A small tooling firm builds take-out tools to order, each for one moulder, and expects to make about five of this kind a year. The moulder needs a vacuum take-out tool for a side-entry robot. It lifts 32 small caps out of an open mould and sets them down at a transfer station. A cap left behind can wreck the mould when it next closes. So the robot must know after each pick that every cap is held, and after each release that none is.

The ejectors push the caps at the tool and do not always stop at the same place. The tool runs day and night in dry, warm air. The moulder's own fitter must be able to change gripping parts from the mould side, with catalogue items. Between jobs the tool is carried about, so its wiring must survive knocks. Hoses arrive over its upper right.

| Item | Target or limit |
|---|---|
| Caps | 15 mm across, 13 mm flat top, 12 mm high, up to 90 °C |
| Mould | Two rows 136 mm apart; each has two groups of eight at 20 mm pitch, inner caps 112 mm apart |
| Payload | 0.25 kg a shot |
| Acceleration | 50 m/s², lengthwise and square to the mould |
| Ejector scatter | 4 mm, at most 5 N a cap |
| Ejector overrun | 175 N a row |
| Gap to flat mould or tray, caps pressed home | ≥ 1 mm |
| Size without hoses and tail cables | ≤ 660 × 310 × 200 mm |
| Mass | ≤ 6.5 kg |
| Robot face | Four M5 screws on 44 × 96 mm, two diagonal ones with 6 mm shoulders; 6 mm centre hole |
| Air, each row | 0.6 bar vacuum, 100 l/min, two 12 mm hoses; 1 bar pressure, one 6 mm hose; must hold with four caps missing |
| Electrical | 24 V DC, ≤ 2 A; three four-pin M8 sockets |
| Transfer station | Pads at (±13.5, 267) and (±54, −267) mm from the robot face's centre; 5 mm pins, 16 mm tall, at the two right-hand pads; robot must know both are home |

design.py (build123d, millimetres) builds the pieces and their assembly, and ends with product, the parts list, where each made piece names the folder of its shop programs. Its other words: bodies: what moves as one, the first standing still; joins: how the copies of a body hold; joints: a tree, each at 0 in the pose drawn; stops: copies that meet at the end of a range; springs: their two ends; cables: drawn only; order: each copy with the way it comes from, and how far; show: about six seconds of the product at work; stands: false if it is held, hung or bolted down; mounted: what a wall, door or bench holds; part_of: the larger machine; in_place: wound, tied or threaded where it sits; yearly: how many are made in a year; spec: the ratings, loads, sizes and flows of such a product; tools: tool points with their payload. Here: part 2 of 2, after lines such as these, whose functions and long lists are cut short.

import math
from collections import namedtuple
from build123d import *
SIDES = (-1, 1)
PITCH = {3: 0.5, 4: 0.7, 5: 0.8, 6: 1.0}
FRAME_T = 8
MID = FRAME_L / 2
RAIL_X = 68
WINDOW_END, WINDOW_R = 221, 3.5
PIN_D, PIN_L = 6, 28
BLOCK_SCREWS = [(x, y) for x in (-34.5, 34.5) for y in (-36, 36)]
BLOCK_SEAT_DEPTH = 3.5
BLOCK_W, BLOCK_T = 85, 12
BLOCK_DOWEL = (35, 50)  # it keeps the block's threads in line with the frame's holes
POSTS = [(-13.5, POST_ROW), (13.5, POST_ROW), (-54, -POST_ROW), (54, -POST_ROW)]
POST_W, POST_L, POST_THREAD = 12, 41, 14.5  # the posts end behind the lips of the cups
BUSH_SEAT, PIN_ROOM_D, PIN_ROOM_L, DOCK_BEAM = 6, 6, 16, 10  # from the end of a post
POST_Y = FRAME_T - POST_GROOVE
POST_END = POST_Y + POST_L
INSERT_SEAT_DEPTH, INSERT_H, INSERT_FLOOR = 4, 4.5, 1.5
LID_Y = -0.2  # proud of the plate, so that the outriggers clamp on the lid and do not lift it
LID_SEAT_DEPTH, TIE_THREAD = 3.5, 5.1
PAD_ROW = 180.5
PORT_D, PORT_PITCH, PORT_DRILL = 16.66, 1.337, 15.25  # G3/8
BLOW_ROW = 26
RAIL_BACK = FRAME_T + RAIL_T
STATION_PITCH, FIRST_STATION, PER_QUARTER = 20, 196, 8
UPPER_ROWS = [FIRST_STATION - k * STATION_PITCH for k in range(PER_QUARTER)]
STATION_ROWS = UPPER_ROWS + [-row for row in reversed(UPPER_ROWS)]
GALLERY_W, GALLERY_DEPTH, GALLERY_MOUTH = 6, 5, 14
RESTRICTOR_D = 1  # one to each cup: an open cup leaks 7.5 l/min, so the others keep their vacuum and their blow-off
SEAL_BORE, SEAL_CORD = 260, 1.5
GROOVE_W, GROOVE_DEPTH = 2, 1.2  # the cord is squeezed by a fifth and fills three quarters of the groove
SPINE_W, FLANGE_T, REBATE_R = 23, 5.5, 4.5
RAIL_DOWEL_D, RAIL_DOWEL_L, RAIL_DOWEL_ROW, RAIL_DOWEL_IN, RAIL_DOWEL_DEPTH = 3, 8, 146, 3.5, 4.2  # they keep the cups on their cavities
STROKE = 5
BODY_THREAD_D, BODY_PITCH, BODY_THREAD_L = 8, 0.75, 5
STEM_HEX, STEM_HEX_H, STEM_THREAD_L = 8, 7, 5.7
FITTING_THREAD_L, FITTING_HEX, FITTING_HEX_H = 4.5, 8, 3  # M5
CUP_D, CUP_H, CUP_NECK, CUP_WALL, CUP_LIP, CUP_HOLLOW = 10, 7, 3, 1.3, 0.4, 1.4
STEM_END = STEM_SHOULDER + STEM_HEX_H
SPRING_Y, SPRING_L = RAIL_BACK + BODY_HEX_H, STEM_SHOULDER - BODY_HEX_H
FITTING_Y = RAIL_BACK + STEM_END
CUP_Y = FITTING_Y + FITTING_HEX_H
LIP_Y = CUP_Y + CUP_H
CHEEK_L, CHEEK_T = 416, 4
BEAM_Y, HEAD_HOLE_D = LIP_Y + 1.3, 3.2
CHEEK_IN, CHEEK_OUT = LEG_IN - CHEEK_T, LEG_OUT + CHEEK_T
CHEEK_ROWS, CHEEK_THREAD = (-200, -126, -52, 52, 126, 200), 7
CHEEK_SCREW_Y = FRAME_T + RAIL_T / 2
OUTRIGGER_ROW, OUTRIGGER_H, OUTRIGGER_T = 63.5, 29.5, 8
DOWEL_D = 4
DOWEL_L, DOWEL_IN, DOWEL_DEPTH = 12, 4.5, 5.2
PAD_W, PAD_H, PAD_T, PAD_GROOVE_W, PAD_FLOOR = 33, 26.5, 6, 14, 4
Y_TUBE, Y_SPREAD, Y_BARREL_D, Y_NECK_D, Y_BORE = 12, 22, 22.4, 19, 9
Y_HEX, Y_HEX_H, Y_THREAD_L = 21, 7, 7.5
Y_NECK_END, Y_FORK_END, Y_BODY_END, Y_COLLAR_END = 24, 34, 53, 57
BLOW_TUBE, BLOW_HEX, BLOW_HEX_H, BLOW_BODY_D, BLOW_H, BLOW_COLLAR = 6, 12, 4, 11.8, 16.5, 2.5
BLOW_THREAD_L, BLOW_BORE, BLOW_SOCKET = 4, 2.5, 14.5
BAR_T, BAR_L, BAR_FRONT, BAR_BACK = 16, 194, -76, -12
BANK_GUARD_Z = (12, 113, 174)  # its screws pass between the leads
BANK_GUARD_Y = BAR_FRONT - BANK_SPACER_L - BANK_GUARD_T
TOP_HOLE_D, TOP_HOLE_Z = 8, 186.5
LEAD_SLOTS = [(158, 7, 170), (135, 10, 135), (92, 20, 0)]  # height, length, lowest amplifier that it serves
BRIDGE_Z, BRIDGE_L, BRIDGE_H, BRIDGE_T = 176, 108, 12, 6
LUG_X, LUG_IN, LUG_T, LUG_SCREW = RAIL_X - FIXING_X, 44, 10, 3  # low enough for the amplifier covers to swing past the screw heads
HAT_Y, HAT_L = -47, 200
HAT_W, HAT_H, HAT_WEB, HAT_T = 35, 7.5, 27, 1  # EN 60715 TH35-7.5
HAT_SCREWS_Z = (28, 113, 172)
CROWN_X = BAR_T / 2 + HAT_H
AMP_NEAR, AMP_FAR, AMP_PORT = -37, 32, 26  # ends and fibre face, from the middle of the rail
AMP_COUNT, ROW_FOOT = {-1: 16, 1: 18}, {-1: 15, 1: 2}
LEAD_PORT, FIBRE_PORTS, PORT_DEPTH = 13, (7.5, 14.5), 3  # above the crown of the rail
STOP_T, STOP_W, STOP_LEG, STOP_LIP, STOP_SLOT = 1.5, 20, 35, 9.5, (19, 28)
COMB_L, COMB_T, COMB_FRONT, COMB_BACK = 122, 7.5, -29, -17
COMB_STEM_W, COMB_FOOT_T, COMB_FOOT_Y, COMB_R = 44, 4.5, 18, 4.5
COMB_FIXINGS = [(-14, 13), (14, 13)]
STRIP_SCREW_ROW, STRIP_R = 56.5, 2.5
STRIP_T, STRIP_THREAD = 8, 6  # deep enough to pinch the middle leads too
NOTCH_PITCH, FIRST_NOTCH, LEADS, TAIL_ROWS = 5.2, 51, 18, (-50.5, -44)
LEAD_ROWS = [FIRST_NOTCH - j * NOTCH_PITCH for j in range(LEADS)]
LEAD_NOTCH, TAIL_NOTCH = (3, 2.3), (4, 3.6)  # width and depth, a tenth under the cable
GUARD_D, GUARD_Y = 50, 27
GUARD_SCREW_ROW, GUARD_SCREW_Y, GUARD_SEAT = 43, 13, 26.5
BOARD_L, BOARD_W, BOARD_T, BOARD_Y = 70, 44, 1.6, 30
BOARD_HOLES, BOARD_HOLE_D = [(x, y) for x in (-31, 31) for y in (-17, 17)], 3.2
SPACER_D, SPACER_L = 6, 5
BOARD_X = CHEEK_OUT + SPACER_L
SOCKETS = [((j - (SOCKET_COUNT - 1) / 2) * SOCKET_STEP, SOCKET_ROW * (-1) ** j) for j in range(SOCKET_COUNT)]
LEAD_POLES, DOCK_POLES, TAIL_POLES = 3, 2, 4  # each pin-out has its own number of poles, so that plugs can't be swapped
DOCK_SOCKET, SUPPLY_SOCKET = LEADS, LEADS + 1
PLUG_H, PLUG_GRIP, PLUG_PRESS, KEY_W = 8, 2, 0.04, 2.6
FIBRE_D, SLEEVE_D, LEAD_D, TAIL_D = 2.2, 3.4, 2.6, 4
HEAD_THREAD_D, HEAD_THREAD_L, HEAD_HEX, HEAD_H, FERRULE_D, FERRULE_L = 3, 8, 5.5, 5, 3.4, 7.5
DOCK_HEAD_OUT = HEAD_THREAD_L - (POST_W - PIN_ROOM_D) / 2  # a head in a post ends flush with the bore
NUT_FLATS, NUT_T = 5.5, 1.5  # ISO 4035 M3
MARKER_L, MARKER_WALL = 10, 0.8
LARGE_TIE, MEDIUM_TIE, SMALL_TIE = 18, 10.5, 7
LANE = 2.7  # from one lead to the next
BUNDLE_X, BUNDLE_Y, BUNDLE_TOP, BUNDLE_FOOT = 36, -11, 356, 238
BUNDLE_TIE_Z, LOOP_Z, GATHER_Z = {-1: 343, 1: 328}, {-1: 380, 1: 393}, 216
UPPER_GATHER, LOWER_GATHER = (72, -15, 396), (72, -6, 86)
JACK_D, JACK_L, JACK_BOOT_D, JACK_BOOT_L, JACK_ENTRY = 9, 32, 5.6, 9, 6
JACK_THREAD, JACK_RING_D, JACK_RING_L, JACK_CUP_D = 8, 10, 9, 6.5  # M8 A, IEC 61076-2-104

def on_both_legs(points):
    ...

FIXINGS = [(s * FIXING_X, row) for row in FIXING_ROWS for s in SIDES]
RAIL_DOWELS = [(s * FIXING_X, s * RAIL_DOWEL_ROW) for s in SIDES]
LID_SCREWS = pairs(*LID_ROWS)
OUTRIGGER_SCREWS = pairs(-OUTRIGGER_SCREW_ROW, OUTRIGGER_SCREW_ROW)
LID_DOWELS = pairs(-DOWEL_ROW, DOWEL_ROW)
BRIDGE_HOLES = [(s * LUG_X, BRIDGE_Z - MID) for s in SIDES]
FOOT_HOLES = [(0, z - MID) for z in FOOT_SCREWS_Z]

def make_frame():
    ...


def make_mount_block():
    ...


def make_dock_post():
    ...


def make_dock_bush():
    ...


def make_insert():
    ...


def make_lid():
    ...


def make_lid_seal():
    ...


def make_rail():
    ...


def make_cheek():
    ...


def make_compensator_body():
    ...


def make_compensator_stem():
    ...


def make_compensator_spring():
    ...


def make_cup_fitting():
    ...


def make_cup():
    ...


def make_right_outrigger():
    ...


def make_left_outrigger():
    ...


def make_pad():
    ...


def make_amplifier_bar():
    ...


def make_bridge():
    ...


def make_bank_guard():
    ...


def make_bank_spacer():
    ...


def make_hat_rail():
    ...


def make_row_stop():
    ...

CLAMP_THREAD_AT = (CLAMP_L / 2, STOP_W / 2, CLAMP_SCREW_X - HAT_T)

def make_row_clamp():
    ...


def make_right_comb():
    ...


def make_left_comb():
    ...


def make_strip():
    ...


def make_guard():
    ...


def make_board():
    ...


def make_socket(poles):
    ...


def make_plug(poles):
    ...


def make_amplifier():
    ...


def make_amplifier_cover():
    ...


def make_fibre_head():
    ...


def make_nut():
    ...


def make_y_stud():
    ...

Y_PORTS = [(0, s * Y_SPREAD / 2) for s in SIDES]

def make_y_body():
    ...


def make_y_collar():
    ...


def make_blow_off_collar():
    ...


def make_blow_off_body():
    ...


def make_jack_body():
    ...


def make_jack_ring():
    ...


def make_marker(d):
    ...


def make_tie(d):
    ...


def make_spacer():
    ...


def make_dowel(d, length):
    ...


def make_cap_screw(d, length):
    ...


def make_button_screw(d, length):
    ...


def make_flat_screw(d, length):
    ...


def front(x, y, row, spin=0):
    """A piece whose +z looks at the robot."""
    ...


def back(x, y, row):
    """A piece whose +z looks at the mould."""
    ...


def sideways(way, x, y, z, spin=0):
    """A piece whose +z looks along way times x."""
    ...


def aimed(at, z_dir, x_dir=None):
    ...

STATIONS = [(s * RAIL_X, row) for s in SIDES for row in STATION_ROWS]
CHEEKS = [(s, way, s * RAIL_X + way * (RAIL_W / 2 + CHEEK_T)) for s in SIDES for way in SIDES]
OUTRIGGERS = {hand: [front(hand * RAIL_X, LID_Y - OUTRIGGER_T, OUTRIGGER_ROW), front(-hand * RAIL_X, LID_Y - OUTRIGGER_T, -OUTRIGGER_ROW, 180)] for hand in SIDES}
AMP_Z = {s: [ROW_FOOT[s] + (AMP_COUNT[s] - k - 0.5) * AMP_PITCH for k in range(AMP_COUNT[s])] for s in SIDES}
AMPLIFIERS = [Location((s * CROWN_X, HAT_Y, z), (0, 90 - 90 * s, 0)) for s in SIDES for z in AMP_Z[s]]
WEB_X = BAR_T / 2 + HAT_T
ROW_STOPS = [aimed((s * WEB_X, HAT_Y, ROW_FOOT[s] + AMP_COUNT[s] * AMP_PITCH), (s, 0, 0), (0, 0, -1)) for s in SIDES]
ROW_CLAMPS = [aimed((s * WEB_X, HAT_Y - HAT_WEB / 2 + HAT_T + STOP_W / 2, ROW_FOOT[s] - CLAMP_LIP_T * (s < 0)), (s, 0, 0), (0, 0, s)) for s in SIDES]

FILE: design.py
BOARDS = {s: sideways(s, s * BOARD_X, BOARD_Y, MID, 90 - 90 * s) for s in SIDES}
ON_BOARD = {s: [BOARDS[s] * Pos(x, y, BOARD_T) for x, y in SOCKETS] for s in SIDES}
COMB_OUT = CHEEK_OUT + COMB_FOOT_T
COMB_IN = COMB_OUT - COMB_T

# Lines. Each is laid through corners that are rounded as widely as its straights allow.
Line = namedtuple("Line", "d way markers head", defaults=[None])


def on_side(s, *points):
    """Points of the right side, taken over to side s."""
    return [Vector(s * x, y, z) for x, y, z in points]


def line(d, corners, marks, head=None):
    """marks: {straight: how far a marker's middle lies from its start (from its end, if negative), or None for halfway}."""
    way, markers = [], []
    for k, (a, b) in enumerate(zip(corners, corners[1:])):
        way.append(a)
        if k in marks:
            heading = (b - a).normalized()
            middle = (a + b) / 2 if marks[k] is None else (a if marks[k] > 0 else b) + heading * marks[k]
            way += [middle - heading * MARKER_L / 2, middle + heading * MARKER_L / 2]
            markers.append(aimed(middle, heading))
    return Line(d, way + corners[-1:], markers, head)


def rounded(way):
    """Points and headings along the straights and arcs of a way."""
    runs = [b - a for a, b in zip(way, way[1:])]
    headings = [run.normalized() for run in runs]
    leans = [0, *[math.tan(math.radians(a.get_angle(b)) / 2) for a, b in zip(headings, headings[1:])], 0]
    points = [(way[0], headings[0])]
    for k in range(1, len(runs)):
        before, after, lean = headings[k - 1], headings[k], leans[k]
        if lean < 0.001:
            points.append((way[k], after))
            continue
        radius = min(runs[k - 1].length / (leans[k - 1] + lean), runs[k].length / (lean + leans[k + 1]))
        crown = way[k] + (after - before).normalized() * radius * (math.hypot(1, lean) - 1)
        points += [(way[k] - before * radius * lean, before), (crown, (before + after).normalized()), (way[k] + after * radius * lean, after)]
    points.append((way[-1], headings[-1]))
    return [p for p, q in zip(points, points[1:]) if (q[0] - p[0]).length > 0.3] + points[-1:]


def packed(count, pitch):
    """Lanes of a round bundle, packed close, from the back to the front."""
    grid = [((i + j % 2 / 2 - 0.25) * pitch, j * pitch * math.sqrt(3) / 2) for i in range(-4, 5) for j in range(-4, 5)]
    return sorted(sorted(grid, key=lambda p: math.hypot(*p))[:count], key=lambda p: (-p[1], p[0]))


def through_tie(centre, heading, lane, run=6):
    """Three points that take one lane straight through a tie."""
    heading = Vector(heading).normalized()
    across = heading.cross(Vector(0, 1, 0)).normalized()
    at = Vector(centre) + across * lane[0] + across.cross(heading) * lane[1]
    return [tuple(at + heading * step) for step in (-run, 0, run)]


def from_head(s, way, face_x, z, toward, y=BEAM_Y):
    """A fibre head on a face of side s that looks outward (way 1) or inward, and the first two points of its fibre."""
    heading = Vector(0, toward[1] - y, toward[2] - z).normalized()
    axis = Vector(s * (face_x + way * HEAD_H / 2), y, z)
    return aimed((s * face_x, y, z), (s * way, 0, 0), heading), [axis + heading * FERRULE_L, axis + heading * 2 * FERRULE_L]


BUNDLE = [(BUNDLE_X + x, BUNDLE_Y + y) for x, y in packed(26, LEAD_D)]
INNER_LANES, OUTER_LANES, LEAD_LANES = BUNDLE[:9], BUNDLE[9:18], BUNDLE[18:]
UPPER_HEADING, LOWER_HEADING = (-4, 0, -3), (-1, 0, -1)
INNER_PORT, OUTER_PORT = [CROWN_X + x for x in FIBRE_PORTS]
PORT_Y, GAP_Y = HAT_Y + AMP_PORT, -6


def down_the_bundle(s, lane):
    return [(*lane, BUNDLE_TOP), (*lane, BUNDLE_TIE_Z[s] + 3), (*lane, BUNDLE_TIE_Z[s] - 3), (*lane, BUNDLE_FOOT)]


def into_upper_amplifier(s, k, port):
    """Fibres lie one behind the other, the first three in front of the bridge."""
    y, z = (-13 if k < 3 else -5) + k * 2.4, AMP_Z[s][k]
    return [(port, y, 214), (port, y, z + 8.5), (port, y, z), (port, PORT_Y, z)]


def upper_outer_way(s, k):
    tied = through_tie(UPPER_GATHER, UPPER_HEADING, packed(9, 2.3)[k])
    return [*tied, (OUTER_LANES[k][0] + 10, tied[0][1], 372 + tied[1][2] - UPPER_GATHER[2]), *down_the_bundle(s, OUTER_LANES[k]), *into_upper_amplifier(s, k, OUTER_PORT)]


def upper_fibres(s, k):
    z = MID + UPPER_ROWS[k]
    gate = (100, -8, 426 - 2.5 * k)
    bulge = (105 - k % 2 * 5 - k // 2 * 0.5, min(12 + 5 * k, 26), z + 0.3 * (gate[2] - z))
    head, start = from_head(s, 1, CHEEK_OUT, z, bulge)
    outer = line(FIBRE_D, [*start, *on_side(s, bulge, gate, *upper_outer_way(s, k))], {2: 18 if k < 3 else 12}, head)
    gate = (40.5 - k % 2 * 2.3, -7, 396 - 3 * k)
    head, start = from_head(s, -1, CHEEK_IN, z, gate)
    bulge = start[1] + (start[1] - start[0]) * 0.8 - Vector(s * 5, 0, 0)
    inner = line(FIBRE_D, [*start, bulge, *on_side(s, gate, *down_the_bundle(s, INNER_LANES[k]), *into_upper_amplifier(s, k, INNER_PORT))], {2: 9}, head)
    return outer, inner


def over_the_sill(k, port, z):
    """From behind the lower window to a port; below the sill a fibre runs down in front of the end plate."""
    sill = MID - WINDOW_END
    if z > sill + 3:
        return [(port, 22, z), (port, PORT_Y, z)]
    x, top = 12 + 2.4 * k, max(sill + 12, z + 17)
    return [(x, 22, top), (x, GAP_Y, top), (port, GAP_Y, z), (port, PORT_Y, z)]


def lower_fibres(s, k):
    z, port_z = MID + STATION_ROWS[PER_QUARTER + k], AMP_Z[s][AMP_COUNT[s] // 2 + k]
    gate = (99, -7, 172 - 10.5 * k)
    bulge = (104 - k % 2 * 4, 22, z + 0.3 * (gate[2] - z))
    head, start = from_head(s, 1, CHEEK_OUT, z, bulge)
    across = through_tie(LOWER_GATHER, LOWER_HEADING, packed(4, 2.3)[k - 4], 5) if k >= 4 else [(52, GAP_Y + 1, 146 - 15 * k)]
    outer = line(FIBRE_D, [*start, *on_side(s, bulge, gate, *across, (OUTER_PORT, GAP_Y, port_z), (OUTER_PORT, PORT_Y, port_z))], {2: -15}, head)
    way = over_the_sill(k, INNER_PORT, port_z)
    head, start = from_head(s, -1, CHEEK_IN, z, way[0])
    return outer, line(FIBRE_D, [*start, *on_side(s, *way)], {1: 17 if k < 2 else 9}, head)


def from_post(post, way, toward):
    x, row = post
    return from_head(1, way, x + way * (POST_W / 2 + DOCK_HEAD_OUT), MID + row, toward, POST_END - DOCK_BEAM)


def dock_fibres():
    """The beams through the right-hand dock posts; both pairs go to the right row."""
    k = PER_QUARTER
    head, start = from_post(POSTS[1], 1, (0, 30, 528))
    top_outer = line(FIBRE_D, [*start, *on_side(1, (29, 30, 528), (95, 22, 528), (112, 14, 497), (106, 2, 455), (100, -9, 430), *upper_outer_way(1, k))], {4: 9}, head)
    head, start = from_post(POSTS[1], -1, (0, 30, 528))
    top_inner = line(FIBRE_D, [*start, *on_side(1, (2, 30, 536), (24, 22, 526), (36, 10, 495), (36, -8, 402), *down_the_bundle(1, INNER_LANES[k]), *into_upper_amplifier(1, k, INNER_PORT))], {4: 16}, head)
    low = []
    for way, port, lane, knee in ((1, OUTER_PORT, 9, (65, 32, 68)), (-1, INNER_PORT, 0, (39, 32, 58))):
        head, start = from_post(POSTS[3], way, knee)
        sill = over_the_sill(lane, port, AMP_Z[1][-1])
        low.append(line(FIBRE_D, [*start, *on_side(1, knee, (sill[0][0], 30, 70), *sill)], {2: None}, head))
    return (top_outer, top_inner), tuple(low)


def to_the_socket(s, row, socket, y):
    """From the inner face of the comb through its notch, round under the guard and down into a plug."""
    top = (ON_BOARD[s][socket] * Pos(0, 0, PLUG_H)).position
    x = 123 if top.Y > BOARD_Y else 120
    return [(COMB_IN, y, MID + row), (COMB_OUT, y, MID + row), (x - 5, y, MID + row), (x, -3, top.Z), (x, top.Y, top.Z), (abs(top.X), top.Y, top.Z)]


LEAD_KNEES = [(71, 60), (71, 55), (72, 50), (72, 46), (73, 42), (74, 38), (75, 34), (75, 28)]  # the upper leads turn to the comb here, beside the blow-off port


def lead(s, k, j):
    """From amplifier k through the bar, up behind it and along the bundle to notch j."""
    z, near, port = AMP_Z[s][k], HAT_Y + AMP_NEAR, CROWN_X + LEAD_PORT
    if z > BAR_L:
        rank, slot_z = 0, TOP_HOLE_Z
    else:
        slot = next(slot for slot in LEAD_SLOTS if z > slot[2])
        group = [h for h in AMP_Z[s] if h < BAR_L and next(other for other in LEAD_SLOTS if h > other[2]) == slot]
        rank = group.index(z)
        slot_z = slot[0] + ((len(group) - 1) // 2 / 2 - rank // 2) * LANE
    x, rise = (0.5 + rank % 2) * LANE, slot_z - z
    if abs(rise) < 32:
        out = near - 11 - max(30 - abs(rise), 0) * 0.5
        entry = [(port, out, z), (x - 1.5 * (rank % 2), out, slot_z)]
    else:
        y = BAR_FRONT - 2.5 - LANE * min(abs(rise) // 22 - 1, 2)
        entry = [(port, near - 13, z), (x, y - 8, z + math.copysign(17, rise)), (x, y - 6, slot_z)]
    behind, row, notch_y = 8 + k // 2 * LANE, LEAD_ROWS[j], COMB_FRONT + LEAD_NOTCH[1] / 2
    way = [(port, near, z), *entry, (x, BAR_FRONT, slot_z), (x, BAR_BACK + 12, slot_z), (x, behind + 2, slot_z), (x, behind + 2, GATHER_Z)]
    if j < PER_QUARTER:
        lane, y, peak = LEAD_LANES[j], -22 - j % 2 * LANE, LOOP_Z[s] - 1.6 * j
        knee_x, knee_row = LEAD_KNEES[j]
        way += [*reversed(down_the_bundle(s, lane)), (lane[0] + 1, y, peak), (62 - 0.3 * j, y, peak), (knee_x, -21 - j % 2 * 11, MID + knee_row), (86, notch_y, MID + row)]
    else:
        n = j - PER_QUARTER
        y = -6 - n % 3 * LANE
        way += [(34 + n // 3 * LANE, y - 15, 236), (42 + n // 3 * LANE, y - 8, 262 - 2 * n), (70 - n, y + 2, 276 - 4 * n), (82 + n % 2 * 2, -2, MID + row - 11), (80.5, notch_y, MID + row)]
    return line(LEAD_D, on_side(s, *way, *to_the_socket(s, row, j, notch_y)), {1: None, len(way) - 2: None})


TAIL_TIES = [((-90, -25, 211), (-10, -1, -7)), ((-173, -40, 164), (-10, -2, -6))]
FOLD_TIE, FOLD_HEADING, FOLD_GAP = (-217, -55, 67), (1, 0, -10), 3.4
JACK_WAYS = [((3, 13, 20), 18), ((3, 6, 20), 22), ((0, 0, 1), 12)]  # heading and run from the tie; the first two plugs lie behind the cables


def tail(n):
    """Cable n from its board to its own plug: tied twice, then doubled back through a third tie."""
    s, socket, row = ((-1, SUPPLY_SOCKET, TAIL_ROWS[0]), (1, SUPPLY_SOCKET, TAIL_ROWS[0]), (1, DOCK_SOCKET, TAIL_ROWS[1]))[n]
    u, v = [0.6 * TAIL_D * f(math.radians(90 + 120 * n)) for f in (math.cos, math.sin)]
    y = COMB_FRONT + TAIL_NOTCH[1] / 2
    start = on_side(s, *reversed(to_the_socket(s, row, socket, y)))
    across = ([(-71, y, MID + row), (-67, -23, 216)],
              [(68, y, MID + row), (48, y, 238), (20, -31, 208), (-10, -31, 207), (-48, -27, 222), (-68, -26, 225)],
              [(70, y, MID + row), (46, y - 4, 243), (14, -35, 215), (-6, -35, 212), (-36, -31, 220), (-68, -29, 222)])[n]
    way = [*across, *[p for centre, heading in TAIL_TIES for p in through_tie(centre, heading, (u, v))], (-203 + u, -48 + v, 145 - u), (-217 + u, -56 + v, 108),
           *through_tie(FOLD_TIE, FOLD_HEADING, (FOLD_GAP + u, v - FOLD_GAP)), (-205 + u, -61 + v, 38 + u), (-186 + u, -55 + v, 4 + u / 2), (-157 - u, -62 + v, 4 + v / 2),
           (-182 - u, -50 + v, 36 - u), *through_tie(FOLD_TIE, FOLD_HEADING, (-FOLD_GAP - u, FOLD_GAP + v))[::-1]]
    heading, run = Vector(JACK_WAYS[n][0]).normalized(), JACK_WAYS[n][1]
    boot = Vector(way[-1]) + heading * run
    return line(TAIL_D, [*start, *on_side(1, *way), boot], {len(start) + (0, 0, 3)[n]: None, len(start) + len(way) - 1: -6}, aimed(boot, heading))


PAIRS = {s: [upper_fibres(s, k) for k in range(PER_QUARTER)] + [lower_fibres(s, k) for k in range(PER_QUARTER)] for s in SIDES}
DOCK_PAIRS = dock_fibres()
ALL_PAIRS = [*PAIRS[-1], *PAIRS[1], *DOCK_PAIRS]
FIBRES = [fibre for pair in ALL_PAIRS for fibre in pair]
NUT_DEPTHS = [CHEEK_T + NUT_T] * 2 * len(STATIONS) + [DOCK_HEAD_OUT] * 2 * len(DOCK_PAIRS)  # behind a cheek, or as a lock nut on a post
NOTCH_OF = {-1: list(range(16)), 1: [*range(8), 16, *range(8, 16), 17]}
AMP_LEADS = [lead(s, k, j) for s in SIDES for k, j in enumerate(NOTCH_OF[s])]
TAILS = [tail(n) for n in range(3)]
LARGE_TIES = [*[aimed((s * BUNDLE_X, BUNDLE_Y, BUNDLE_TIE_Z[s]), (0, 0, 1), (-1, -0.5, 0)) for s in SIDES], aimed(FOLD_TIE, FOLD_HEADING, (0, 1, 0))]
MEDIUM_TIES = [*[aimed(*on_side(s, UPPER_GATHER, UPPER_HEADING, (-3, 0, 4))) for s in SIDES], *[aimed(centre, heading) for centre, heading in TAIL_TIES]]
SMALL_TIES = [aimed(*on_side(s, LOWER_GATHER, LOWER_HEADING, (1, 0, -1))) for s in SIDES]

if __name__ == "__main__":
    rail, lid, lid_seal, cheek, post, bush, insert = make_rail(), make_lid(), make_lid_seal(), make_cheek(), make_dock_post(), make_dock_bush(), make_insert()
    body, stem, spring, fitting, cup = make_compensator_body(), make_compensator_stem(), make_compensator_spring(), make_cup_fitting(), make_cup()
    left_outrigger, right_outrigger, dowel = make_left_outrigger(), make_right_outrigger(), make_dowel(DOWEL_D, DOWEL_L)
    y_stud, y_body, y_collar, blow_off_body, blow_off_collar = make_y_stud(), make_y_body(), make_y_collar(), make_blow_off_body(), make_blow_off_collar()
    hat_rail, row_stop, row_clamp, amplifier, amplifier_cover, fibre_head = make_hat_rail(), make_row_stop(), make_row_clamp(), make_amplifier(), make_amplifier_cover(), make_fibre_head()
    strip, guard, board, spacer, jack_body, jack_ring = make_strip(), make_guard(), make_board(), make_spacer(), make_jack_body(), make_jack_ring()
    socket, plug, supply_socket, supply_plug = make_socket(LEAD_POLES), make_plug(LEAD_POLES), make_socket(TAIL_POLES), make_plug(TAIL_POLES)
    dock_socket, dock_plug = make_socket(DOCK_POLES), make_plug(DOCK_POLES)
    fibre_marker, lead_marker, tail_marker = make_marker(FIBRE_D), make_marker(LEAD_D), make_marker(TAIL_D)
    large_tie, medium_tie, small_tie = make_tie(LARGE_TIE), make_tie(MEDIUM_TIE), make_tie(SMALL_TIE)
    cap_3x10, cap_3x12, cap_3x16, cap_3x30, cap_4x12, cap_5x16, cap_5x50, cap_6x16 = [make_cap_screw(*size) for size in ((3, 10), (3, 12), (3, 16), (3, 30), (4, 12), (5, 16), (5, 50), (6, 16))]
    button_3x8, button_3x12, button_4x8, button_6x16 = [make_button_screw(*size) for size in ((3, 8), (3, 12), (4, 8), (6, 16))]
    flat_3x8, flat_3x10, flat_5x14 = [make_flat_screw(*size) for size in ((3, 8), (3, 10), (5, 14))]
    nut, rail_dowel, bank_spacer = make_nut(), make_dowel(RAIL_DOWEL_D, RAIL_DOWEL_L), make_bank_spacer()
    hat_screw_x = [WEB_X + STOP_T * (z == HAT_SCREWS_Z[-1]) for z in HAT_SCREWS_Z]

    assembly = Compound(children=[
        front(0, 0, 0) * make_frame(),  # Frame-1
        front(0, FRAME_T, 0) * make_mount_block(),  # Mount block-1
        front(0, FRAME_T + BLOCK_T, 0) * make_dowel(PIN_D, PIN_L),  # Centre pin-1
        back(BLOCK_DOWEL[0], FRAME_T - DOWEL_IN, BLOCK_DOWEL[1]) * dowel,  # Block dowel-1
        *[front(x, BLOCK_SEAT_DEPTH, row) * button_6x16 for x, row in BLOCK_SCREWS],  # Block screw
        *[front(x, POST_Y, row) * post for x, row in POSTS],  # Dock post
        *[back(x, POST_END, row) * bush for x, row in POSTS],  # Dock bush
        *[front(x, INSERT_SEAT_DEPTH, row) * insert for x, row in POSTS[:2]],  # Bright insert
        *[front(x, INSERT_SEAT_DEPTH, row) * insert for x, row in POSTS[2:]],  # Black insert
        *[front(x, INSERT_SEAT_DEPTH - INSERT_FLOOR, row) * cap_6x16 for x, row in POSTS[:2]],  # Bright post screw
        *[front(x, INSERT_SEAT_DEPTH - INSERT_FLOOR, row) * cap_6x16 for x, row in POSTS[2:]],  # Black post screw
        *[front(s * RAIL_X, FRAME_T, 0) * rail for s in SIDES],  # Vacuum rail
        *[back(x, FRAME_T - RAIL_DOWEL_IN, row) * rail_dowel for x, row in on_both_legs(RAIL_DOWELS)],  # Rail dowel
        *[front(s * RAIL_X, FRAME_T + GROOVE_DEPTH - SEAL_CORD / 2, 0) * lid_seal for s in SIDES],  # Lid seal
        *[front(s * RAIL_X, LID_Y, 0) * lid for s in SIDES],  # Gallery lid
        *[front(x, LID_Y + LID_SEAT_DEPTH, row) * cap_3x12 for x, row in on_both_legs(LID_SCREWS)],  # Lid screw
        *[back(x, FRAME_T + FLANGE_T, row) * cap_3x10 for x, row in on_both_legs(FIXINGS)],  # Rail screw
        *[sideways(way, x, 0, MID) * cheek for _, way, x in CHEEKS],  # Sensor cheek
        *[sideways(way, x, CHEEK_SCREW_Y, MID + row) * flat_3x10 for _, way, x in CHEEKS for row in CHEEK_ROWS],  # Cheek screw
        *[back(x, RAIL_BACK, row) * body for x, row in STATIONS],  # Compensator body
        *[back(x, RAIL_BACK, row) * stem for x, row in STATIONS],  # Compensator stem
        *[back(x, SPRING_Y, row) * spring for x, row in STATIONS],  # Compensator spring
        *[back(x, FITTING_Y, row) * fitting for x, row in STATIONS],  # Cup fitting
        *[back(x, CUP_Y, row) * cup for x, row in STATIONS],  # Suction cup
        *[fibre.head * fibre_head for fibre in FIBRES],  # Fibre head
        *[fibre.head * Pos(0, 0, -depth) * nut for fibre, depth in zip(FIBRES, NUT_DEPTHS)],  # Fibre nut
        *[place * left_outrigger for place in OUTRIGGERS[-1]],  # Left outrigger
        *[place * right_outrigger for place in OUTRIGGERS[1]],  # Right outrigger
        *[front(x, LID_Y + DOWEL_IN, row) * dowel for x, row in on_both_legs(LID_DOWELS)],  # Outrigger dowel
        *[front(x, LID_Y - OUTRIGGER_T, row) * flat_5x14 for x, row in on_both_legs(OUTRIGGER_SCREWS)],  # Outrigger screw
        front(RAIL_X, LID_Y - PAD_T, PAD_ROW) * make_pad(),  # Pad-1
        front(RAIL_X, LID_Y - PAD_FLOOR, PAD_ROW) * button_4x8,  # Pad screw-1
        *[front(s * RAIL_X, LID_Y, 0) * y_stud for s in SIDES],  # Y fitting stud
        *[front(s * RAIL_X, LID_Y, 0) * y_body for s in SIDES],  # Y fitting body
        *[front(x, LID_Y - Y_BODY_END, row) * y_collar for x, row in on_both_legs(Y_PORTS)],  # Y fitting collar
        *[front(s * RAIL_X, LID_Y, BLOW_ROW) * blow_off_body for s in SIDES],  # Blow-off fitting
        *[front(s * RAIL_X, LID_Y - BLOW_H, BLOW_ROW) * blow_off_collar for s in SIDES],  # Blow-off collar
        aimed((BAR_T / 2, 0, 0), (1, 0, 0), (0, 1, 0)) * make_amplifier_bar(),  # Amplifier bar-1
        front(0, -LUG_T, BRIDGE_Z - MID) * make_bridge(),  # Bridge-1
        back(0, 0, BRIDGE_Z - MID) * cap_4x12,  # Bar screw-1
        *[front(x, -LUG_T, row) * cap_3x16 for x, row in BRIDGE_HOLES],  # Bridge screw
        *[back(x, FRAME_T, row) * cap_5x16 for x, row in FOOT_HOLES],  # Foot screw
        *[Location((s * BAR_T / 2, HAT_Y, 0), (0, 0, 90 - 90 * s)) * hat_rail for s in SIDES],  # Top-hat rail
        *[place * row_stop for place in ROW_STOPS],  # Row stop
        *[sideways(s, s * x, HAT_Y, z) * button_4x8 for s in SIDES for x, z in zip(hat_screw_x, HAT_SCREWS_Z)],  # Top-hat screw
        *[place * amplifier for place in AMPLIFIERS],  # Fibre amplifier
        *[place * amplifier_cover for place in AMPLIFIERS],  # Amplifier cover
        *[place * row_clamp for place in ROW_CLAMPS],  # Row clamp
        *[place * Location(CLAMP_THREAD_AT, (-90, 0, 0)) * Pos(0, 0, HAT_T) * button_3x8 for place in ROW_CLAMPS],  # Row clamp screw
        *[front(0, BAR_FRONT, z - MID) * bank_spacer for z in BANK_GUARD_Z],  # Bank spacer
        front(0, BANK_GUARD_Y, HAT_L / 2 - MID) * make_bank_guard(),  # Bank guard-1
        *[front(0, BANK_GUARD_Y, z - MID) * cap_5x50 for z in BANK_GUARD_Z],  # Bank guard screw
        sideways(-1, -COMB_OUT, 0, MID) * make_left_comb(),  # Left comb-1
        sideways(1, COMB_OUT, 0, MID) * make_right_comb(),  # Right comb-1
        *[sideways(s, s * COMB_OUT, y, MID + row) * flat_3x8 for s in SIDES for row, y in COMB_FIXINGS],  # Comb screw
        *[front(s * (COMB_IN + COMB_T / 2), COMB_FRONT - STRIP_T, 0) * strip for s in SIDES],  # Clamp strip
        *[front(s * (COMB_IN + COMB_T / 2), COMB_FRONT - STRIP_T, end * STRIP_SCREW_ROW) * button_3x12 for s in SIDES for end in SIDES],  # Strip screw
        *[BOARDS[s] * board for s in SIDES],  # Junction board
        *[BOARDS[s] * Pos(x, y, -SPACER_L) * spacer for s in SIDES for x, y in BOARD_HOLES],  # Board spacer
        *[BOARDS[s] * Pos(x, y, BOARD_T) * cap_3x10 for s in SIDES for x, y in BOARD_HOLES],  # Board screw
        *[place * socket for s in SIDES for place in ON_BOARD[s][:LEADS]],  # Socket
        *[place * plug for s in SIDES for place in ON_BOARD[s][:AMP_COUNT[s]]],  # Lead plug
        *[ON_BOARD[s][DOCK_SOCKET] * dock_socket for s in SIDES],  # Dock socket
        ON_BOARD[1][DOCK_SOCKET] * dock_plug,  # Dock plug-1
        *[ON_BOARD[s][SUPPLY_SOCKET] * supply_socket for s in SIDES],  # Supply socket
        *[ON_BOARD[s][SUPPLY_SOCKET] * supply_plug for s in SIDES],  # Supply plug
        *[sideways(s, s * CHEEK_OUT, GUARD_Y, MID) * guard for s in SIDES],  # Guard
        *[sideways(s, s * (CHEEK_OUT + GUARD_SEAT), GUARD_SCREW_Y, MID + end * GUARD_SCREW_ROW) * cap_3x30 for s in SIDES for end in SIDES],  # Guard screw
        *[place * fibre_marker for fibre in FIBRES for place in fibre.markers],  # Fibre marker
        *[place * lead_marker for cable in AMP_LEADS for place in cable.markers],  # Lead marker
        *[place * tail_marker for cable in TAILS for place in cable.markers],  # Tail marker
        *[place * large_tie for place in LARGE_TIES],  # Large tie
        *[place * medium_tie for place in MEDIUM_TIES],  # Medium tie
        *[place * small_tie for place in SMALL_TIES],  # Small tie
        *[cable.head * jack_body for cable in TAILS],  # Tail plug
        *[cable.head * Pos(0, 0, JACK_L - JACK_RING_L) * jack_ring for cable in TAILS],  # Tail plug ring
    ])


def copies(name, count, first=1, step=1):
    return [f"{name}-{n}" for n in range(first, first + count, step)]


def of_side(s, name, count):
    """The copies of one side; the left side's come first."""
    return copies(name, count, 1 + count * (s > 0))


def put(names, way, travel):
    return {"put": names, "from": way, "travel": travel}


def made(folder, material="aluminium 6061-T6", finish="anodised aluminium", **more):
    return {"folder": folder, "material": material, "finish": finish, **more}


def bought(name, material, finish, grams, **more):
    return {"bought": name, "material": material, "finish": finish, "grams": grams, **more}


def fastener(name, finish="blackened steel"):
    return {"bought": name, "finish": finish}


def thread(male, d, pitch, start, end):
    return [{"male": male, "d": d, "pitch": pitch, "from": [0, 0, start], "to": [0, 0, end]}]


def cable(d, finish, way):
    return {"d": d, "finish": finish, "through": [["frame", [round(v, 2) for v in at], [round(v, 3) for v in heading]] for at, heading in rounded(way)]}


def sleeve(fibre):
    """The sleeve of a sending fibre, from its head to its marker."""
    end = next(k for k, at in enumerate(fibre.way) if (at - fibre.markers[0].position).length < MARKER_L / 2 + 0.01)
    return cable(SLEEVE_D, "#b9c843 plastic", fibre.way[:end + 1])


ROBOT_SIDE, MOULD_SIDE = [0, -1, 0], [0, 1, 0]
PER_RAIL = len(STATION_ROWS)
PICKUPS = [f"pickup {n}" for n in range(1, len(STATIONS) + 1)]
AMPLIFIER = "fibre-optic amplifier 24 V 40 mA, NPN, for 35 mm rail"
Y_FITTING = "push-in Y fitting G3/8, 2 x 12 mm tube, swivelling, 10 bar"
BLOW_FITTING = "push-in pneumatic fitting M5, 6 mm tube, straight, wide collar, 10 bar"
TAIL_PLUG = "circular cable plug M8 A, 4 pins, straight, moulded on 4 mm cable, 30 V, 3 A"
COMPENSATOR = "level compensator for vacuum cups, direct mount M8 x 0.75, M5 female, 5 mm stroke, non-rotating, sealed, 2.6 to 3.9 N"
CUP = "vacuum suction cup 10 mm, flat, silicone, M5 male, 2.6 N"


def rail_steps(s):
    n = 1 + (s > 0)
    steps = [{"put": [f"Vacuum rail-{n}"]},
             put(of_side(s, "Rail dowel", len(RAIL_DOWELS)), ROBOT_SIDE, 10),
             put([f"Lid seal-{n}"], ROBOT_SIDE, 10),
             put([copy for part in ("body", "stem", "spring") for copy in of_side(s, f"Compensator {part}", PER_RAIL)], MOULD_SIDE, 10),
             put(of_side(s, "Cup fitting", PER_RAIL) + of_side(s, "Suction cup", PER_RAIL), MOULD_SIDE, 10)]
    for k, (side, way, _) in enumerate(CHEEKS, 1):
        if side == s:
            steps += [put([f"@Cheek {k}"], [way, 0, 0], 10),
                      put(copies("Cheek screw", len(CHEEK_ROWS), (k - 1) * len(CHEEK_ROWS) + 1), [way, 0, 0], 15)]
    return steps


def cheek_steps(k, s, way):
    """The fibre heads go on while the cheek is loose, where a socket reaches their nuts."""
    heads = (2 * PER_RAIL, 2 * PER_RAIL * (s > 0) + 1 + (way != s), 2)
    return [{"put": [f"Sensor cheek-{k}"]}, put(copies("Fibre head", *heads), [way, 0, 0], 15), put(copies("Fibre nut", *heads), [-way, 0, 0], 7)]


def post_steps(n):
    steps = [{"put": [f"Dock post-{n}"]}, put([f"Dock bush-{n}"], MOULD_SIDE, 10)]
    if POSTS[n - 1][0] > 0:
        for k, way in enumerate((1, -1), 2 * len(STATIONS) + n - 1):
            steps += [{"group": f"Dock head {k}", "steps": [{"put": [f"Fibre head-{k}"]}, put([f"Fibre nut-{k}"], [-way, 0, 0], 10)]},
                      put([f"@Dock head {k}"], [way, 0, 0], 10)]
    return steps


def row_steps(s):
    n, first = 1 + (s > 0), 1 + AMP_COUNT[-1] * (s > 0)
    return [put([f"Top-hat rail-{n}"], [s, 0, 0], 10),
            put([f"Row stop-{n}"], [s, 0, 0], 15),
            put(of_side(s, "Top-hat screw", len(HAT_SCREWS_Z)), [s, 0, 0], 20),
            put([f"Row clamp-{n}"], [0, 0, -1], 20),
            put([f"Row clamp screw-{n}"], ROBOT_SIDE, 35),  # left slack until the row is on; a 2 mm key reaches it under the claws
            *[put([f"Fibre amplifier-{k}", f"Amplifier cover-{k}"], [s, 0, 0], 40) for k in range(first, first + AMP_COUNT[s])]]


def junction_steps(s):
    n, name, first = 1 + (s > 0), "Right" if s > 0 else "Left", 1 + AMP_COUNT[-1] * (s > 0)
    return [put([f"{name} comb-1"], [s, 0, 0], 15),
            put(of_side(s, "Comb screw", 2), [s, 0, 0], 15),
            put(of_side(s, "Board spacer", 4), [s, 0, 0], 10),
            {"group": f"{name} board", "steps": [{"put": [f"Junction board-{n}"]}, put([*of_side(s, "Socket", LEADS), f"Dock socket-{n}", f"Supply socket-{n}"], [s, 0, 0], 10)]},
            put([f"@{name} board"], [s, 0, 0], 15),
            put(of_side(s, "Board screw", 4), [s, 0, 0], 20),
            put([*copies("Lead plug", AMP_COUNT[s], first), *["Dock plug-1"] * (s > 0), f"Supply plug-{n}"], [s, 0, 0], 10),
            put([f"Clamp strip-{n}"], ROBOT_SIDE, 10),
            put(of_side(s, "Strip screw", 2), ROBOT_SIDE, 15),
            put([f"Guard-{n}"], [s, 0, 0], 40),
            put(of_side(s, "Guard screw", 2), [s, 0, 0], 50)]


def pressed_in(depth):
    return {name: depth for name in PICKUPS}


def in_last_cup(s):
    return [s * RAIL_X, CUP_Y + CUP_NECK + 1, MID + FIRST_STATION]


def in_gallery_end(s):
    return [s * RAIL_X, FRAME_T + GALLERY_DEPTH / 2, MID + FIRST_STATION]


DOWELLED = ["Right outrigger-2", "Left outrigger-1", "Left outrigger-2", "Right outrigger-1"]  # in the order of their dowels
PLUGGED = [j + 1 + LEADS * (s > 0) for s in SIDES for j in range(AMP_COUNT[s])]

product = {
    "name": "Vacuum take-out tool, 32 stations",
    "yearly": 5,
    "part_of": "side-entry take-out robot",
    "stands": False,
    "mounted": ["Frame-1"],  # the robot's four screws clamp it by the threads of the mount block
    "pieces": {
        "Frame": made("frame"),
        "Mount block": made("mount_block"),
        "Dock post": made("dock_post"),
        "Bright insert": made("bright_insert", "stainless steel 303", "stainless steel"),
        "Black insert": made("black_insert", "stainless steel 303", "blackened steel"),
        "Vacuum rail": made("rail"),
        "Gallery lid": made("lid"),
        "Sensor cheek": made("cheek"),
        "Left outrigger": made("left_outrigger"),
        "Right outrigger": made("right_outrigger"),
        "Pad": made("pad", "PC", "translucent white"),
        "Amplifier bar": made("amplifier_bar"),
        "Bridge": made("bridge"),
        "Top-hat rail": made("hat_rail", "aluminium 6063-T6", "aluminium"),
        "Row stop": made("row_stop", "aluminium 5052-H32"),
        "Row clamp": made("row_clamp"),
        "Left comb": made("left_comb"),
        "Right comb": made("right_comb"),
        "Clamp strip": made("strip"),
        "Guard": made("guard", "PC", "clear"),
        "Bank guard": made("bank_guard", "PC", "clear"),
        "Junction board": made("board", "FR4", "green"),
        "Lid seal": bought(f"O-ring {SEAL_BORE} x {SEAL_CORD}, NBR 70, laid in its groove", "rubber NBR", "black rubber", 1.8),
        "Compensator body": bought(COMPENSATOR, "brass", "nickel", 5.5, threads=thread(True, BODY_THREAD_D, BODY_PITCH, 0, -BODY_THREAD_L)),
        "Compensator stem": bought(COMPENSATOR, "stainless steel 303", "stainless steel", 3.2, threads=thread(False, 5, PITCH[5], STEM_END, STEM_END - STEM_THREAD_L)),
        "Compensator spring": bought(COMPENSATOR, "stainless steel 304", "stainless steel", 0.3),
        "Cup fitting": bought(CUP, "brass", "nickel", 2.1, threads=thread(True, 5, PITCH[5], 0, -FITTING_THREAD_L)),
        "Suction cup": bought(CUP, "silicone rubber", "translucent white", 0.22, flexible=True),

        "Dock bush": bought("headed drill bush DIN 172 A 5 x 8, hardened and ground", "hardened steel", "steel", 2.8),
        "Fibre head": bought("through-beam fibre head M3, right-angled, with 2.2 mm high-flex fibre, bend radius 2", "brass", "nickel", 1.5, threads=thread(True, HEAD_THREAD_D, PITCH[HEAD_THREAD_D], 0, -HEAD_THREAD_L)),
        "Fibre amplifier": bought(AMPLIFIER, "PC", "black plastic", 17),
        "Amplifier cover": bought(AMPLIFIER, "PC", "#4b4453 plastic", 3),
        "Y fitting stud": bought(Y_FITTING, "brass", "brass", 24, threads=thread(True, PORT_D, PORT_PITCH, 0, -Y_THREAD_L)),
        "Y fitting body": bought(Y_FITTING, "pbt", "black plastic", 26),
        "Y fitting collar": bought(Y_FITTING, "pom", "#1f74d4 plastic", 1.5),
        "Blow-off fitting": bought(BLOW_FITTING, "brass", "brass", 10.8, threads=thread(True, 5, PITCH[5], 0, -BLOW_THREAD_L)),
        "Blow-off collar": bought(BLOW_FITTING, "pom", "#3f6fd0 plastic", 0.3),
        "Socket": bought("board socket JST PH, 3 poles, upright, 2 A", "pa66", "white plastic", 0.2),
        "Lead plug": bought("crimp plug JST PH, 3 poles, keyed, 2 A", "pa66", "#1f5fb4 plastic", 0.2),
        "Dock socket": bought("board socket JST PH, 2 poles, upright, 2 A", "pa66", "white plastic", 0.15),
        "Dock plug": bought("crimp plug JST PH, 2 poles, keyed, 2 A", "pa66", "#1f5fb4 plastic", 0.15),
        "Supply socket": bought("board socket JST PH, 4 poles, upright, 2 A", "pa66", "white plastic", 0.25),
        "Supply plug": bought("crimp plug JST PH, 4 poles, keyed, 2 A", "pa66", "#1f5fb4 plastic", 0.25),
        "Tail plug": bought(TAIL_PLUG, "pa66", "black plastic", 2),
        "Tail plug ring": bought(TAIL_PLUG, "brass", "brass", 2.7),
        "Fibre marker": bought("marker sleeve for 2.2 mm cable", "PVC", "white plastic", 0.1, flexible=True),
        "Lead marker": bought("marker sleeve for 2.6 mm cable", "PVC", "white plastic", 0.1, flexible=True),
        "Tail marker": bought("marker sleeve for 4 mm cable", "PVC", "white plastic", 0.2, flexible=True),
        "Large tie": bought("cable tie 2.5 x 100, nylon, 80 N, round 18 mm", "pa66", "black plastic", 0.3, flexible=True),
        "Medium tie": bought("cable tie 2.5 x 100, nylon, 80 N, round 10 mm", "pa66", "black plastic", 0.2, flexible=True),
        "Small tie": bought("cable tie 2.5 x 100, nylon, 80 N, round 7 mm", "pa66", "black plastic", 0.2, flexible=True),
        "Board spacer": bought("round spacer M3 x 5, bore 3.2, outside 6, nylon", "pa66", "white plastic", 0.1),
        "Bank spacer": bought("round spacer M5 x 40, bore 5.5, outside 10, aluminium", "aluminium 6061-T6", "aluminium", 5.9),
        "Centre pin": {"bought": f"ISO2338 {PIN_D}x{PIN_L}"},
        "Block dowel": {"bought": f"ISO2338 {DOWEL_D}x{DOWEL_L}"},
        "Outrigger dowel": {"bought": f"ISO2338 {DOWEL_D}x{DOWEL_L}"},
        "Rail dowel": {"bought": f"ISO2338 {RAIL_DOWEL_D}x{RAIL_DOWEL_L}"},
        "Fibre nut": fastener("ISO4035 M3", "nickel"),
        "Block screw": fastener("ISO7380 M6x16"),
        "Bright post screw": fastener("ISO4762 M6x16", "stainless steel"),
        "Black post screw": fastener("ISO4762 M6x16"),
        "Lid screw": fastener("ISO4762 M3x12"),
        "Rail screw": fastener("ISO4762 M3x10"),
        "Cheek screw": fastener("ISO10642 M3x10"),
        "Outrigger screw": fastener("ISO10642 M5x14"),
        "Pad screw": fastener("ISO7380 M4x8"),
        "Bar screw": fastener("ISO4762 M4x12"),
        "Bridge screw": fastener("ISO4762 M3x16"),
        "Foot screw": fastener("ISO4762 M5x16"),
        "Top-hat screw": fastener("ISO7380 M4x8"),
        "Row clamp screw": fastener("ISO7380 M3x8"),
        "Comb screw": fastener("ISO10642 M3x8"),
        "Strip screw": fastener("ISO7380 M3x12"),
        "Board screw": fastener("ISO4762 M3x10"),
        "Guard screw": fastener("ISO4762 M3x30", "stainless steel"),
        "Bank guard screw": fastener("ISO4762 M5x50"),
    },
    "bodies": {"frame": [], **{name: [f"Compensator stem-{n}", f"Cup fitting-{n}", f"Suction cup-{n}"] for n, name in enumerate(PICKUPS, 1)}},
    # Screws and nuts go in with medium thread-locker; compensators, cups and air fittings with low-strength thread sealant.
    # The guard and pad screws have a nylon patch instead, since the liquid crazes polycarbonate.
    "joins": [
        ["Centre pin-1", "Mount block-1", "press"],
        ["Block dowel-1", "Mount block-1", "press"],
        *[[f"Dock bush-{n + 1}", f"Dock post-{n + 1}", "press"] for n in range(len(POSTS))],
        *[[f"Outrigger dowel-{n + 1}", DOWELLED[n // 2], "press"] for n in range(2 * len(DOWELLED))],
        *[[f"Rail dowel-{n + 1}", f"Vacuum rail-{n // 2 + 1}", "press"] for n in range(2 * len(RAIL_DOWELS))],
        *[[f"Fibre amplifier-{n + 1}", f"Top-hat rail-{1 + (n >= AMP_COUNT[-1])}", "snap"] for n in range(len(AMPLIFIERS))],
        # A Y fitting comes assembled: its body swivels on the stud and its collars slide, each captive
        *[[f"Y fitting body-{n}", f"Y fitting stud-{n}", "press"] for n in (1, 2)],
        *[[f"Y fitting collar-{n + 1}", f"Y fitting body-{n // 2 + 1}", "press"] for n in range(4)],
        *[[f"Socket-{n + 1}", f"Junction board-{n // LEADS + 1}", "solder"] for n in range(2 * LEADS)],
        *[[f"Dock socket-{n}", f"Junction board-{n}", "solder"] for n in (1, 2)],
        *[[f"Supply socket-{n}", f"Junction board-{n}", "solder"] for n in (1, 2)],
        # A plug is pushed home by hand and held by its friction lock
        *[[f"Lead plug-{n}", f"Socket-{socket_number}", "press"] for n, socket_number in enumerate(PLUGGED, 1)],
        ["Dock plug-1", "Dock socket-2", "press"],
        *[[f"Supply plug-{n}", f"Supply socket-{n}", "press"] for n in (1, 2)],
    ],
    # The cups yield to the ejected caps and spring back; the host robot makes every other move.
    "joints": [{"name": name, "type": "slide", "on": "frame", "moves": name, "at": [x, RAIL_BACK, MID + row], "axis": ROBOT_SIDE, "range": [0, STROKE]}
               for name, (x, row) in zip(PICKUPS, STATIONS)],
    "stops": [{"joint": name, "at": at, "between": [f"Compensator stem-{n}", f"Compensator body-{n}"]} for n, name in enumerate(PICKUPS, 1) for at in (0, STROKE)],
    "springs": [{"copy": f"Compensator spring-{n}", "from": ["frame", [x, SPRING_Y, MID + row]], "to": [name, [x, SPRING_Y + SPRING_L, MID + row]]}
                for n, (name, (x, row)) in enumerate(zip(PICKUPS, STATIONS), 1)],
    "tools": [{"on": "Mount block-1", "at": [0, LIP_Y, MID], "payload_kg": 0.25}],  # the 32 cups share the shot; this is their middle
    # Supply: 24 V DC, 1.5 A, from the robot through the tail plugs. Valves, ejectors and the stop circuit are the robot's.
    #   Tail cable 1, 4 x 0.25 mm2: 24 V, 0 V, "all caps present" and "all cups empty" of the left board, 0.7 A.
    #   Tail cable 2: the same of the right board, 0.8 A. Tail cable 3: the two dock signals, which return by the 0 V of cable 2.
    #   All three M8 plugs have their signals on pins 2 and 4. Pin 1 is 24 V and pin 3 is 0 V; on cable 3 these two are unused.
    #   Each cap signal is a low-side switch for 100 mA that bears a short circuit and a relay's coil.
    #   The robot waits for "present" on and "empty" off after the pick, and for the reverse after blow-off. So a cap that
    #   stays on, a dead fibre, a broken wire or a stuck output stops the cell within one cycle.
    #   The boards carry only sockets so far; the circuit that makes the cap signals is still to be drawn and tested.
    #   Each board is to have a resettable fuse for 1.1 A and 33 V, then 24 V, signal and 0 V to each amplifier by its own three-core lead, 40 mA.
    #   Each amplifier: a sending fibre (sleeved) to the outer cheek and a receiving fibre to the inner cheek of its station.
    #   Amplifiers 9 and 18 of the right row look through the upper and the lower right dock post.
    # Air: 0.6 bar of vacuum to each gallery through its Y fitting, and 1 bar to blow off through its small fitting.
    #   The robot shuts the one line while it opens the other. Each gallery asks for a source of 100 l/min.
    "cables": [
        *[cable(each.d, "black rubber", each.way) for each in (*FIBRES, *AMP_LEADS, *TAILS)],  # the three cores of a lead part at its plug
        *[sleeve(sender) for sender, _ in ALL_PAIRS],
    ],
    "order": [
        {"put": ["Frame-1"]},
        {"group": "Mount", "steps": [{"put": ["Mount block-1"]}, put(["Centre pin-1", "Block dowel-1"], ROBOT_SIDE, 15)]},
        put(["@Mount"], MOULD_SIDE, 20),
        put(copies("Block screw", len(BLOCK_SCREWS)), ROBOT_SIDE, 25),
        *[{"group": f"Cheek {k}", "steps": cheek_steps(k, s, way)} for k, (s, way, _) in enumerate(CHEEKS, 1)],
        {"group": "Left rail", "steps": rail_steps(-1)},
        put(["@Left rail"], MOULD_SIDE, 20),
        {"group": "Right rail", "steps": rail_steps(1)},
        put(["@Right rail"], MOULD_SIDE, 20),
        put(copies("Rail screw", 2 * len(FIXINGS)), MOULD_SIDE, 65),
        put(copies("Gallery lid", 2), ROBOT_SIDE, 15),  # the slots of the frame locate the lids, within the play of their screws
        put(copies("Lid screw", 2 * len(LID_SCREWS)), ROBOT_SIDE, 20),
        *[step for n in range(1, len(POSTS) + 1) for step in ({"group": f"Post {n}", "steps": post_steps(n)}, put([f"@Post {n}"], MOULD_SIDE, 10))],
        put(copies("Bright insert", 2) + copies("Black insert", 2), ROBOT_SIDE, 10),
        put(copies("Bright post screw", 2) + copies("Black post screw", 2), ROBOT_SIDE, 25),
        put(copies("Left outrigger", 2) + copies("Right outrigger", 2), ROBOT_SIDE, 10),
        put(copies("Outrigger dowel", 2 * len(LID_DOWELS)), ROBOT_SIDE, 20),
        put(copies("Outrigger screw", 2 * len(OUTRIGGER_SCREWS)), ROBOT_SIDE, 20),
        put(["Pad-1"], ROBOT_SIDE, 10),
        put(["Pad screw-1"], ROBOT_SIDE, 15),
        *[put([f"Blow-off fitting-{n}", f"Blow-off collar-{n}"], ROBOT_SIDE, 10) for n in (1, 2)],
        *[put([f"Y fitting stud-{n}", f"Y fitting body-{n}", *copies("Y fitting collar", 2, 2 * n - 1)], ROBOT_SIDE, 25) for n in (1, 2)],
        {"group": "Bank", "steps": [{"put": ["Amplifier bar-1"]}, put(["Bridge-1"], MOULD_SIDE, 15), put(["Bar screw-1"], MOULD_SIDE, 15), *row_steps(-1), *row_steps(1)]},
        put(["@Bank"], ROBOT_SIDE, 20),
        put(copies("Bridge screw", 2), ROBOT_SIDE, 95),
        put(copies("Foot screw", 2), MOULD_SIDE, 20),
        {"put": copies("Fibre marker", len(FIBRES)) + copies("Lead marker", 2 * len(AMP_LEADS)) + copies("Tail marker", 2 * len(TAILS)), "in_place": "threaded"},
        *junction_steps(-1),
        *junction_steps(1),
        *[put([f"Tail plug-{n}", f"Tail plug ring-{n}"], list(heading), 40) for n, (heading, _) in enumerate(JACK_WAYS, 1)],
        {"put": copies("Large tie", len(LARGE_TIES)) + copies("Medium tie", len(MEDIUM_TIES)) + copies("Small tie", len(SMALL_TIES)), "in_place": "tied"},
        put(copies("Bank spacer", len(BANK_GUARD_Z)), ROBOT_SIDE, 10),
        put(["Bank guard-1"], ROBOT_SIDE, 15),
        put(copies("Bank guard screw", len(BANK_GUARD_Z)), ROBOT_SIDE, 60),
    ],
    "show": [
        {"move": pressed_in(STROKE), "seconds": 1.5},
        {"move": pressed_in(0), "seconds": 1.5},
        {"move": pressed_in(STROKE / 2), "seconds": 1.5},
        {"move": pressed_in(0), "seconds": 1.5},
    ],
    "spec": {
        "grams": 5800,
        "volts": 24,
        "loads": [
            *[{"on": "Amplifier bar-1", "newtons": 60, "way": way} for way in (MOULD_SIDE, [0, 0, -1])],  # the bank at 50 m/s2
            *[{"on": name, "newtons": 175, "way": ROBOT_SIDE} for name in copies("Vacuum rail", 2)],  # a shot that presses sixteen compensators against their stops
        ],
        "flows": [
            # Vacuum: the 0.6 bar are below ambient
            *[{"of": "air", "bar": 0.6, "in": start, "out": [s * RAIL_X, 2 - Y_BODY_END, MID + Y_SPREAD / 2], "bore": clear}
              for s in SIDES for start, clear in ((in_gallery_end(s), 4), (in_last_cup(s), RESTRICTOR_D))],
            *[{"of": "air", "bar": 1, "in": [s * RAIL_X, 2 - BLOW_H, MID + BLOW_ROW], "out": end, "bore": clear}
              for s in SIDES for end, clear in ((in_gallery_end(s), BLOW_BORE), (in_last_cup(s), RESTRICTOR_D))],
        ],
    },
}
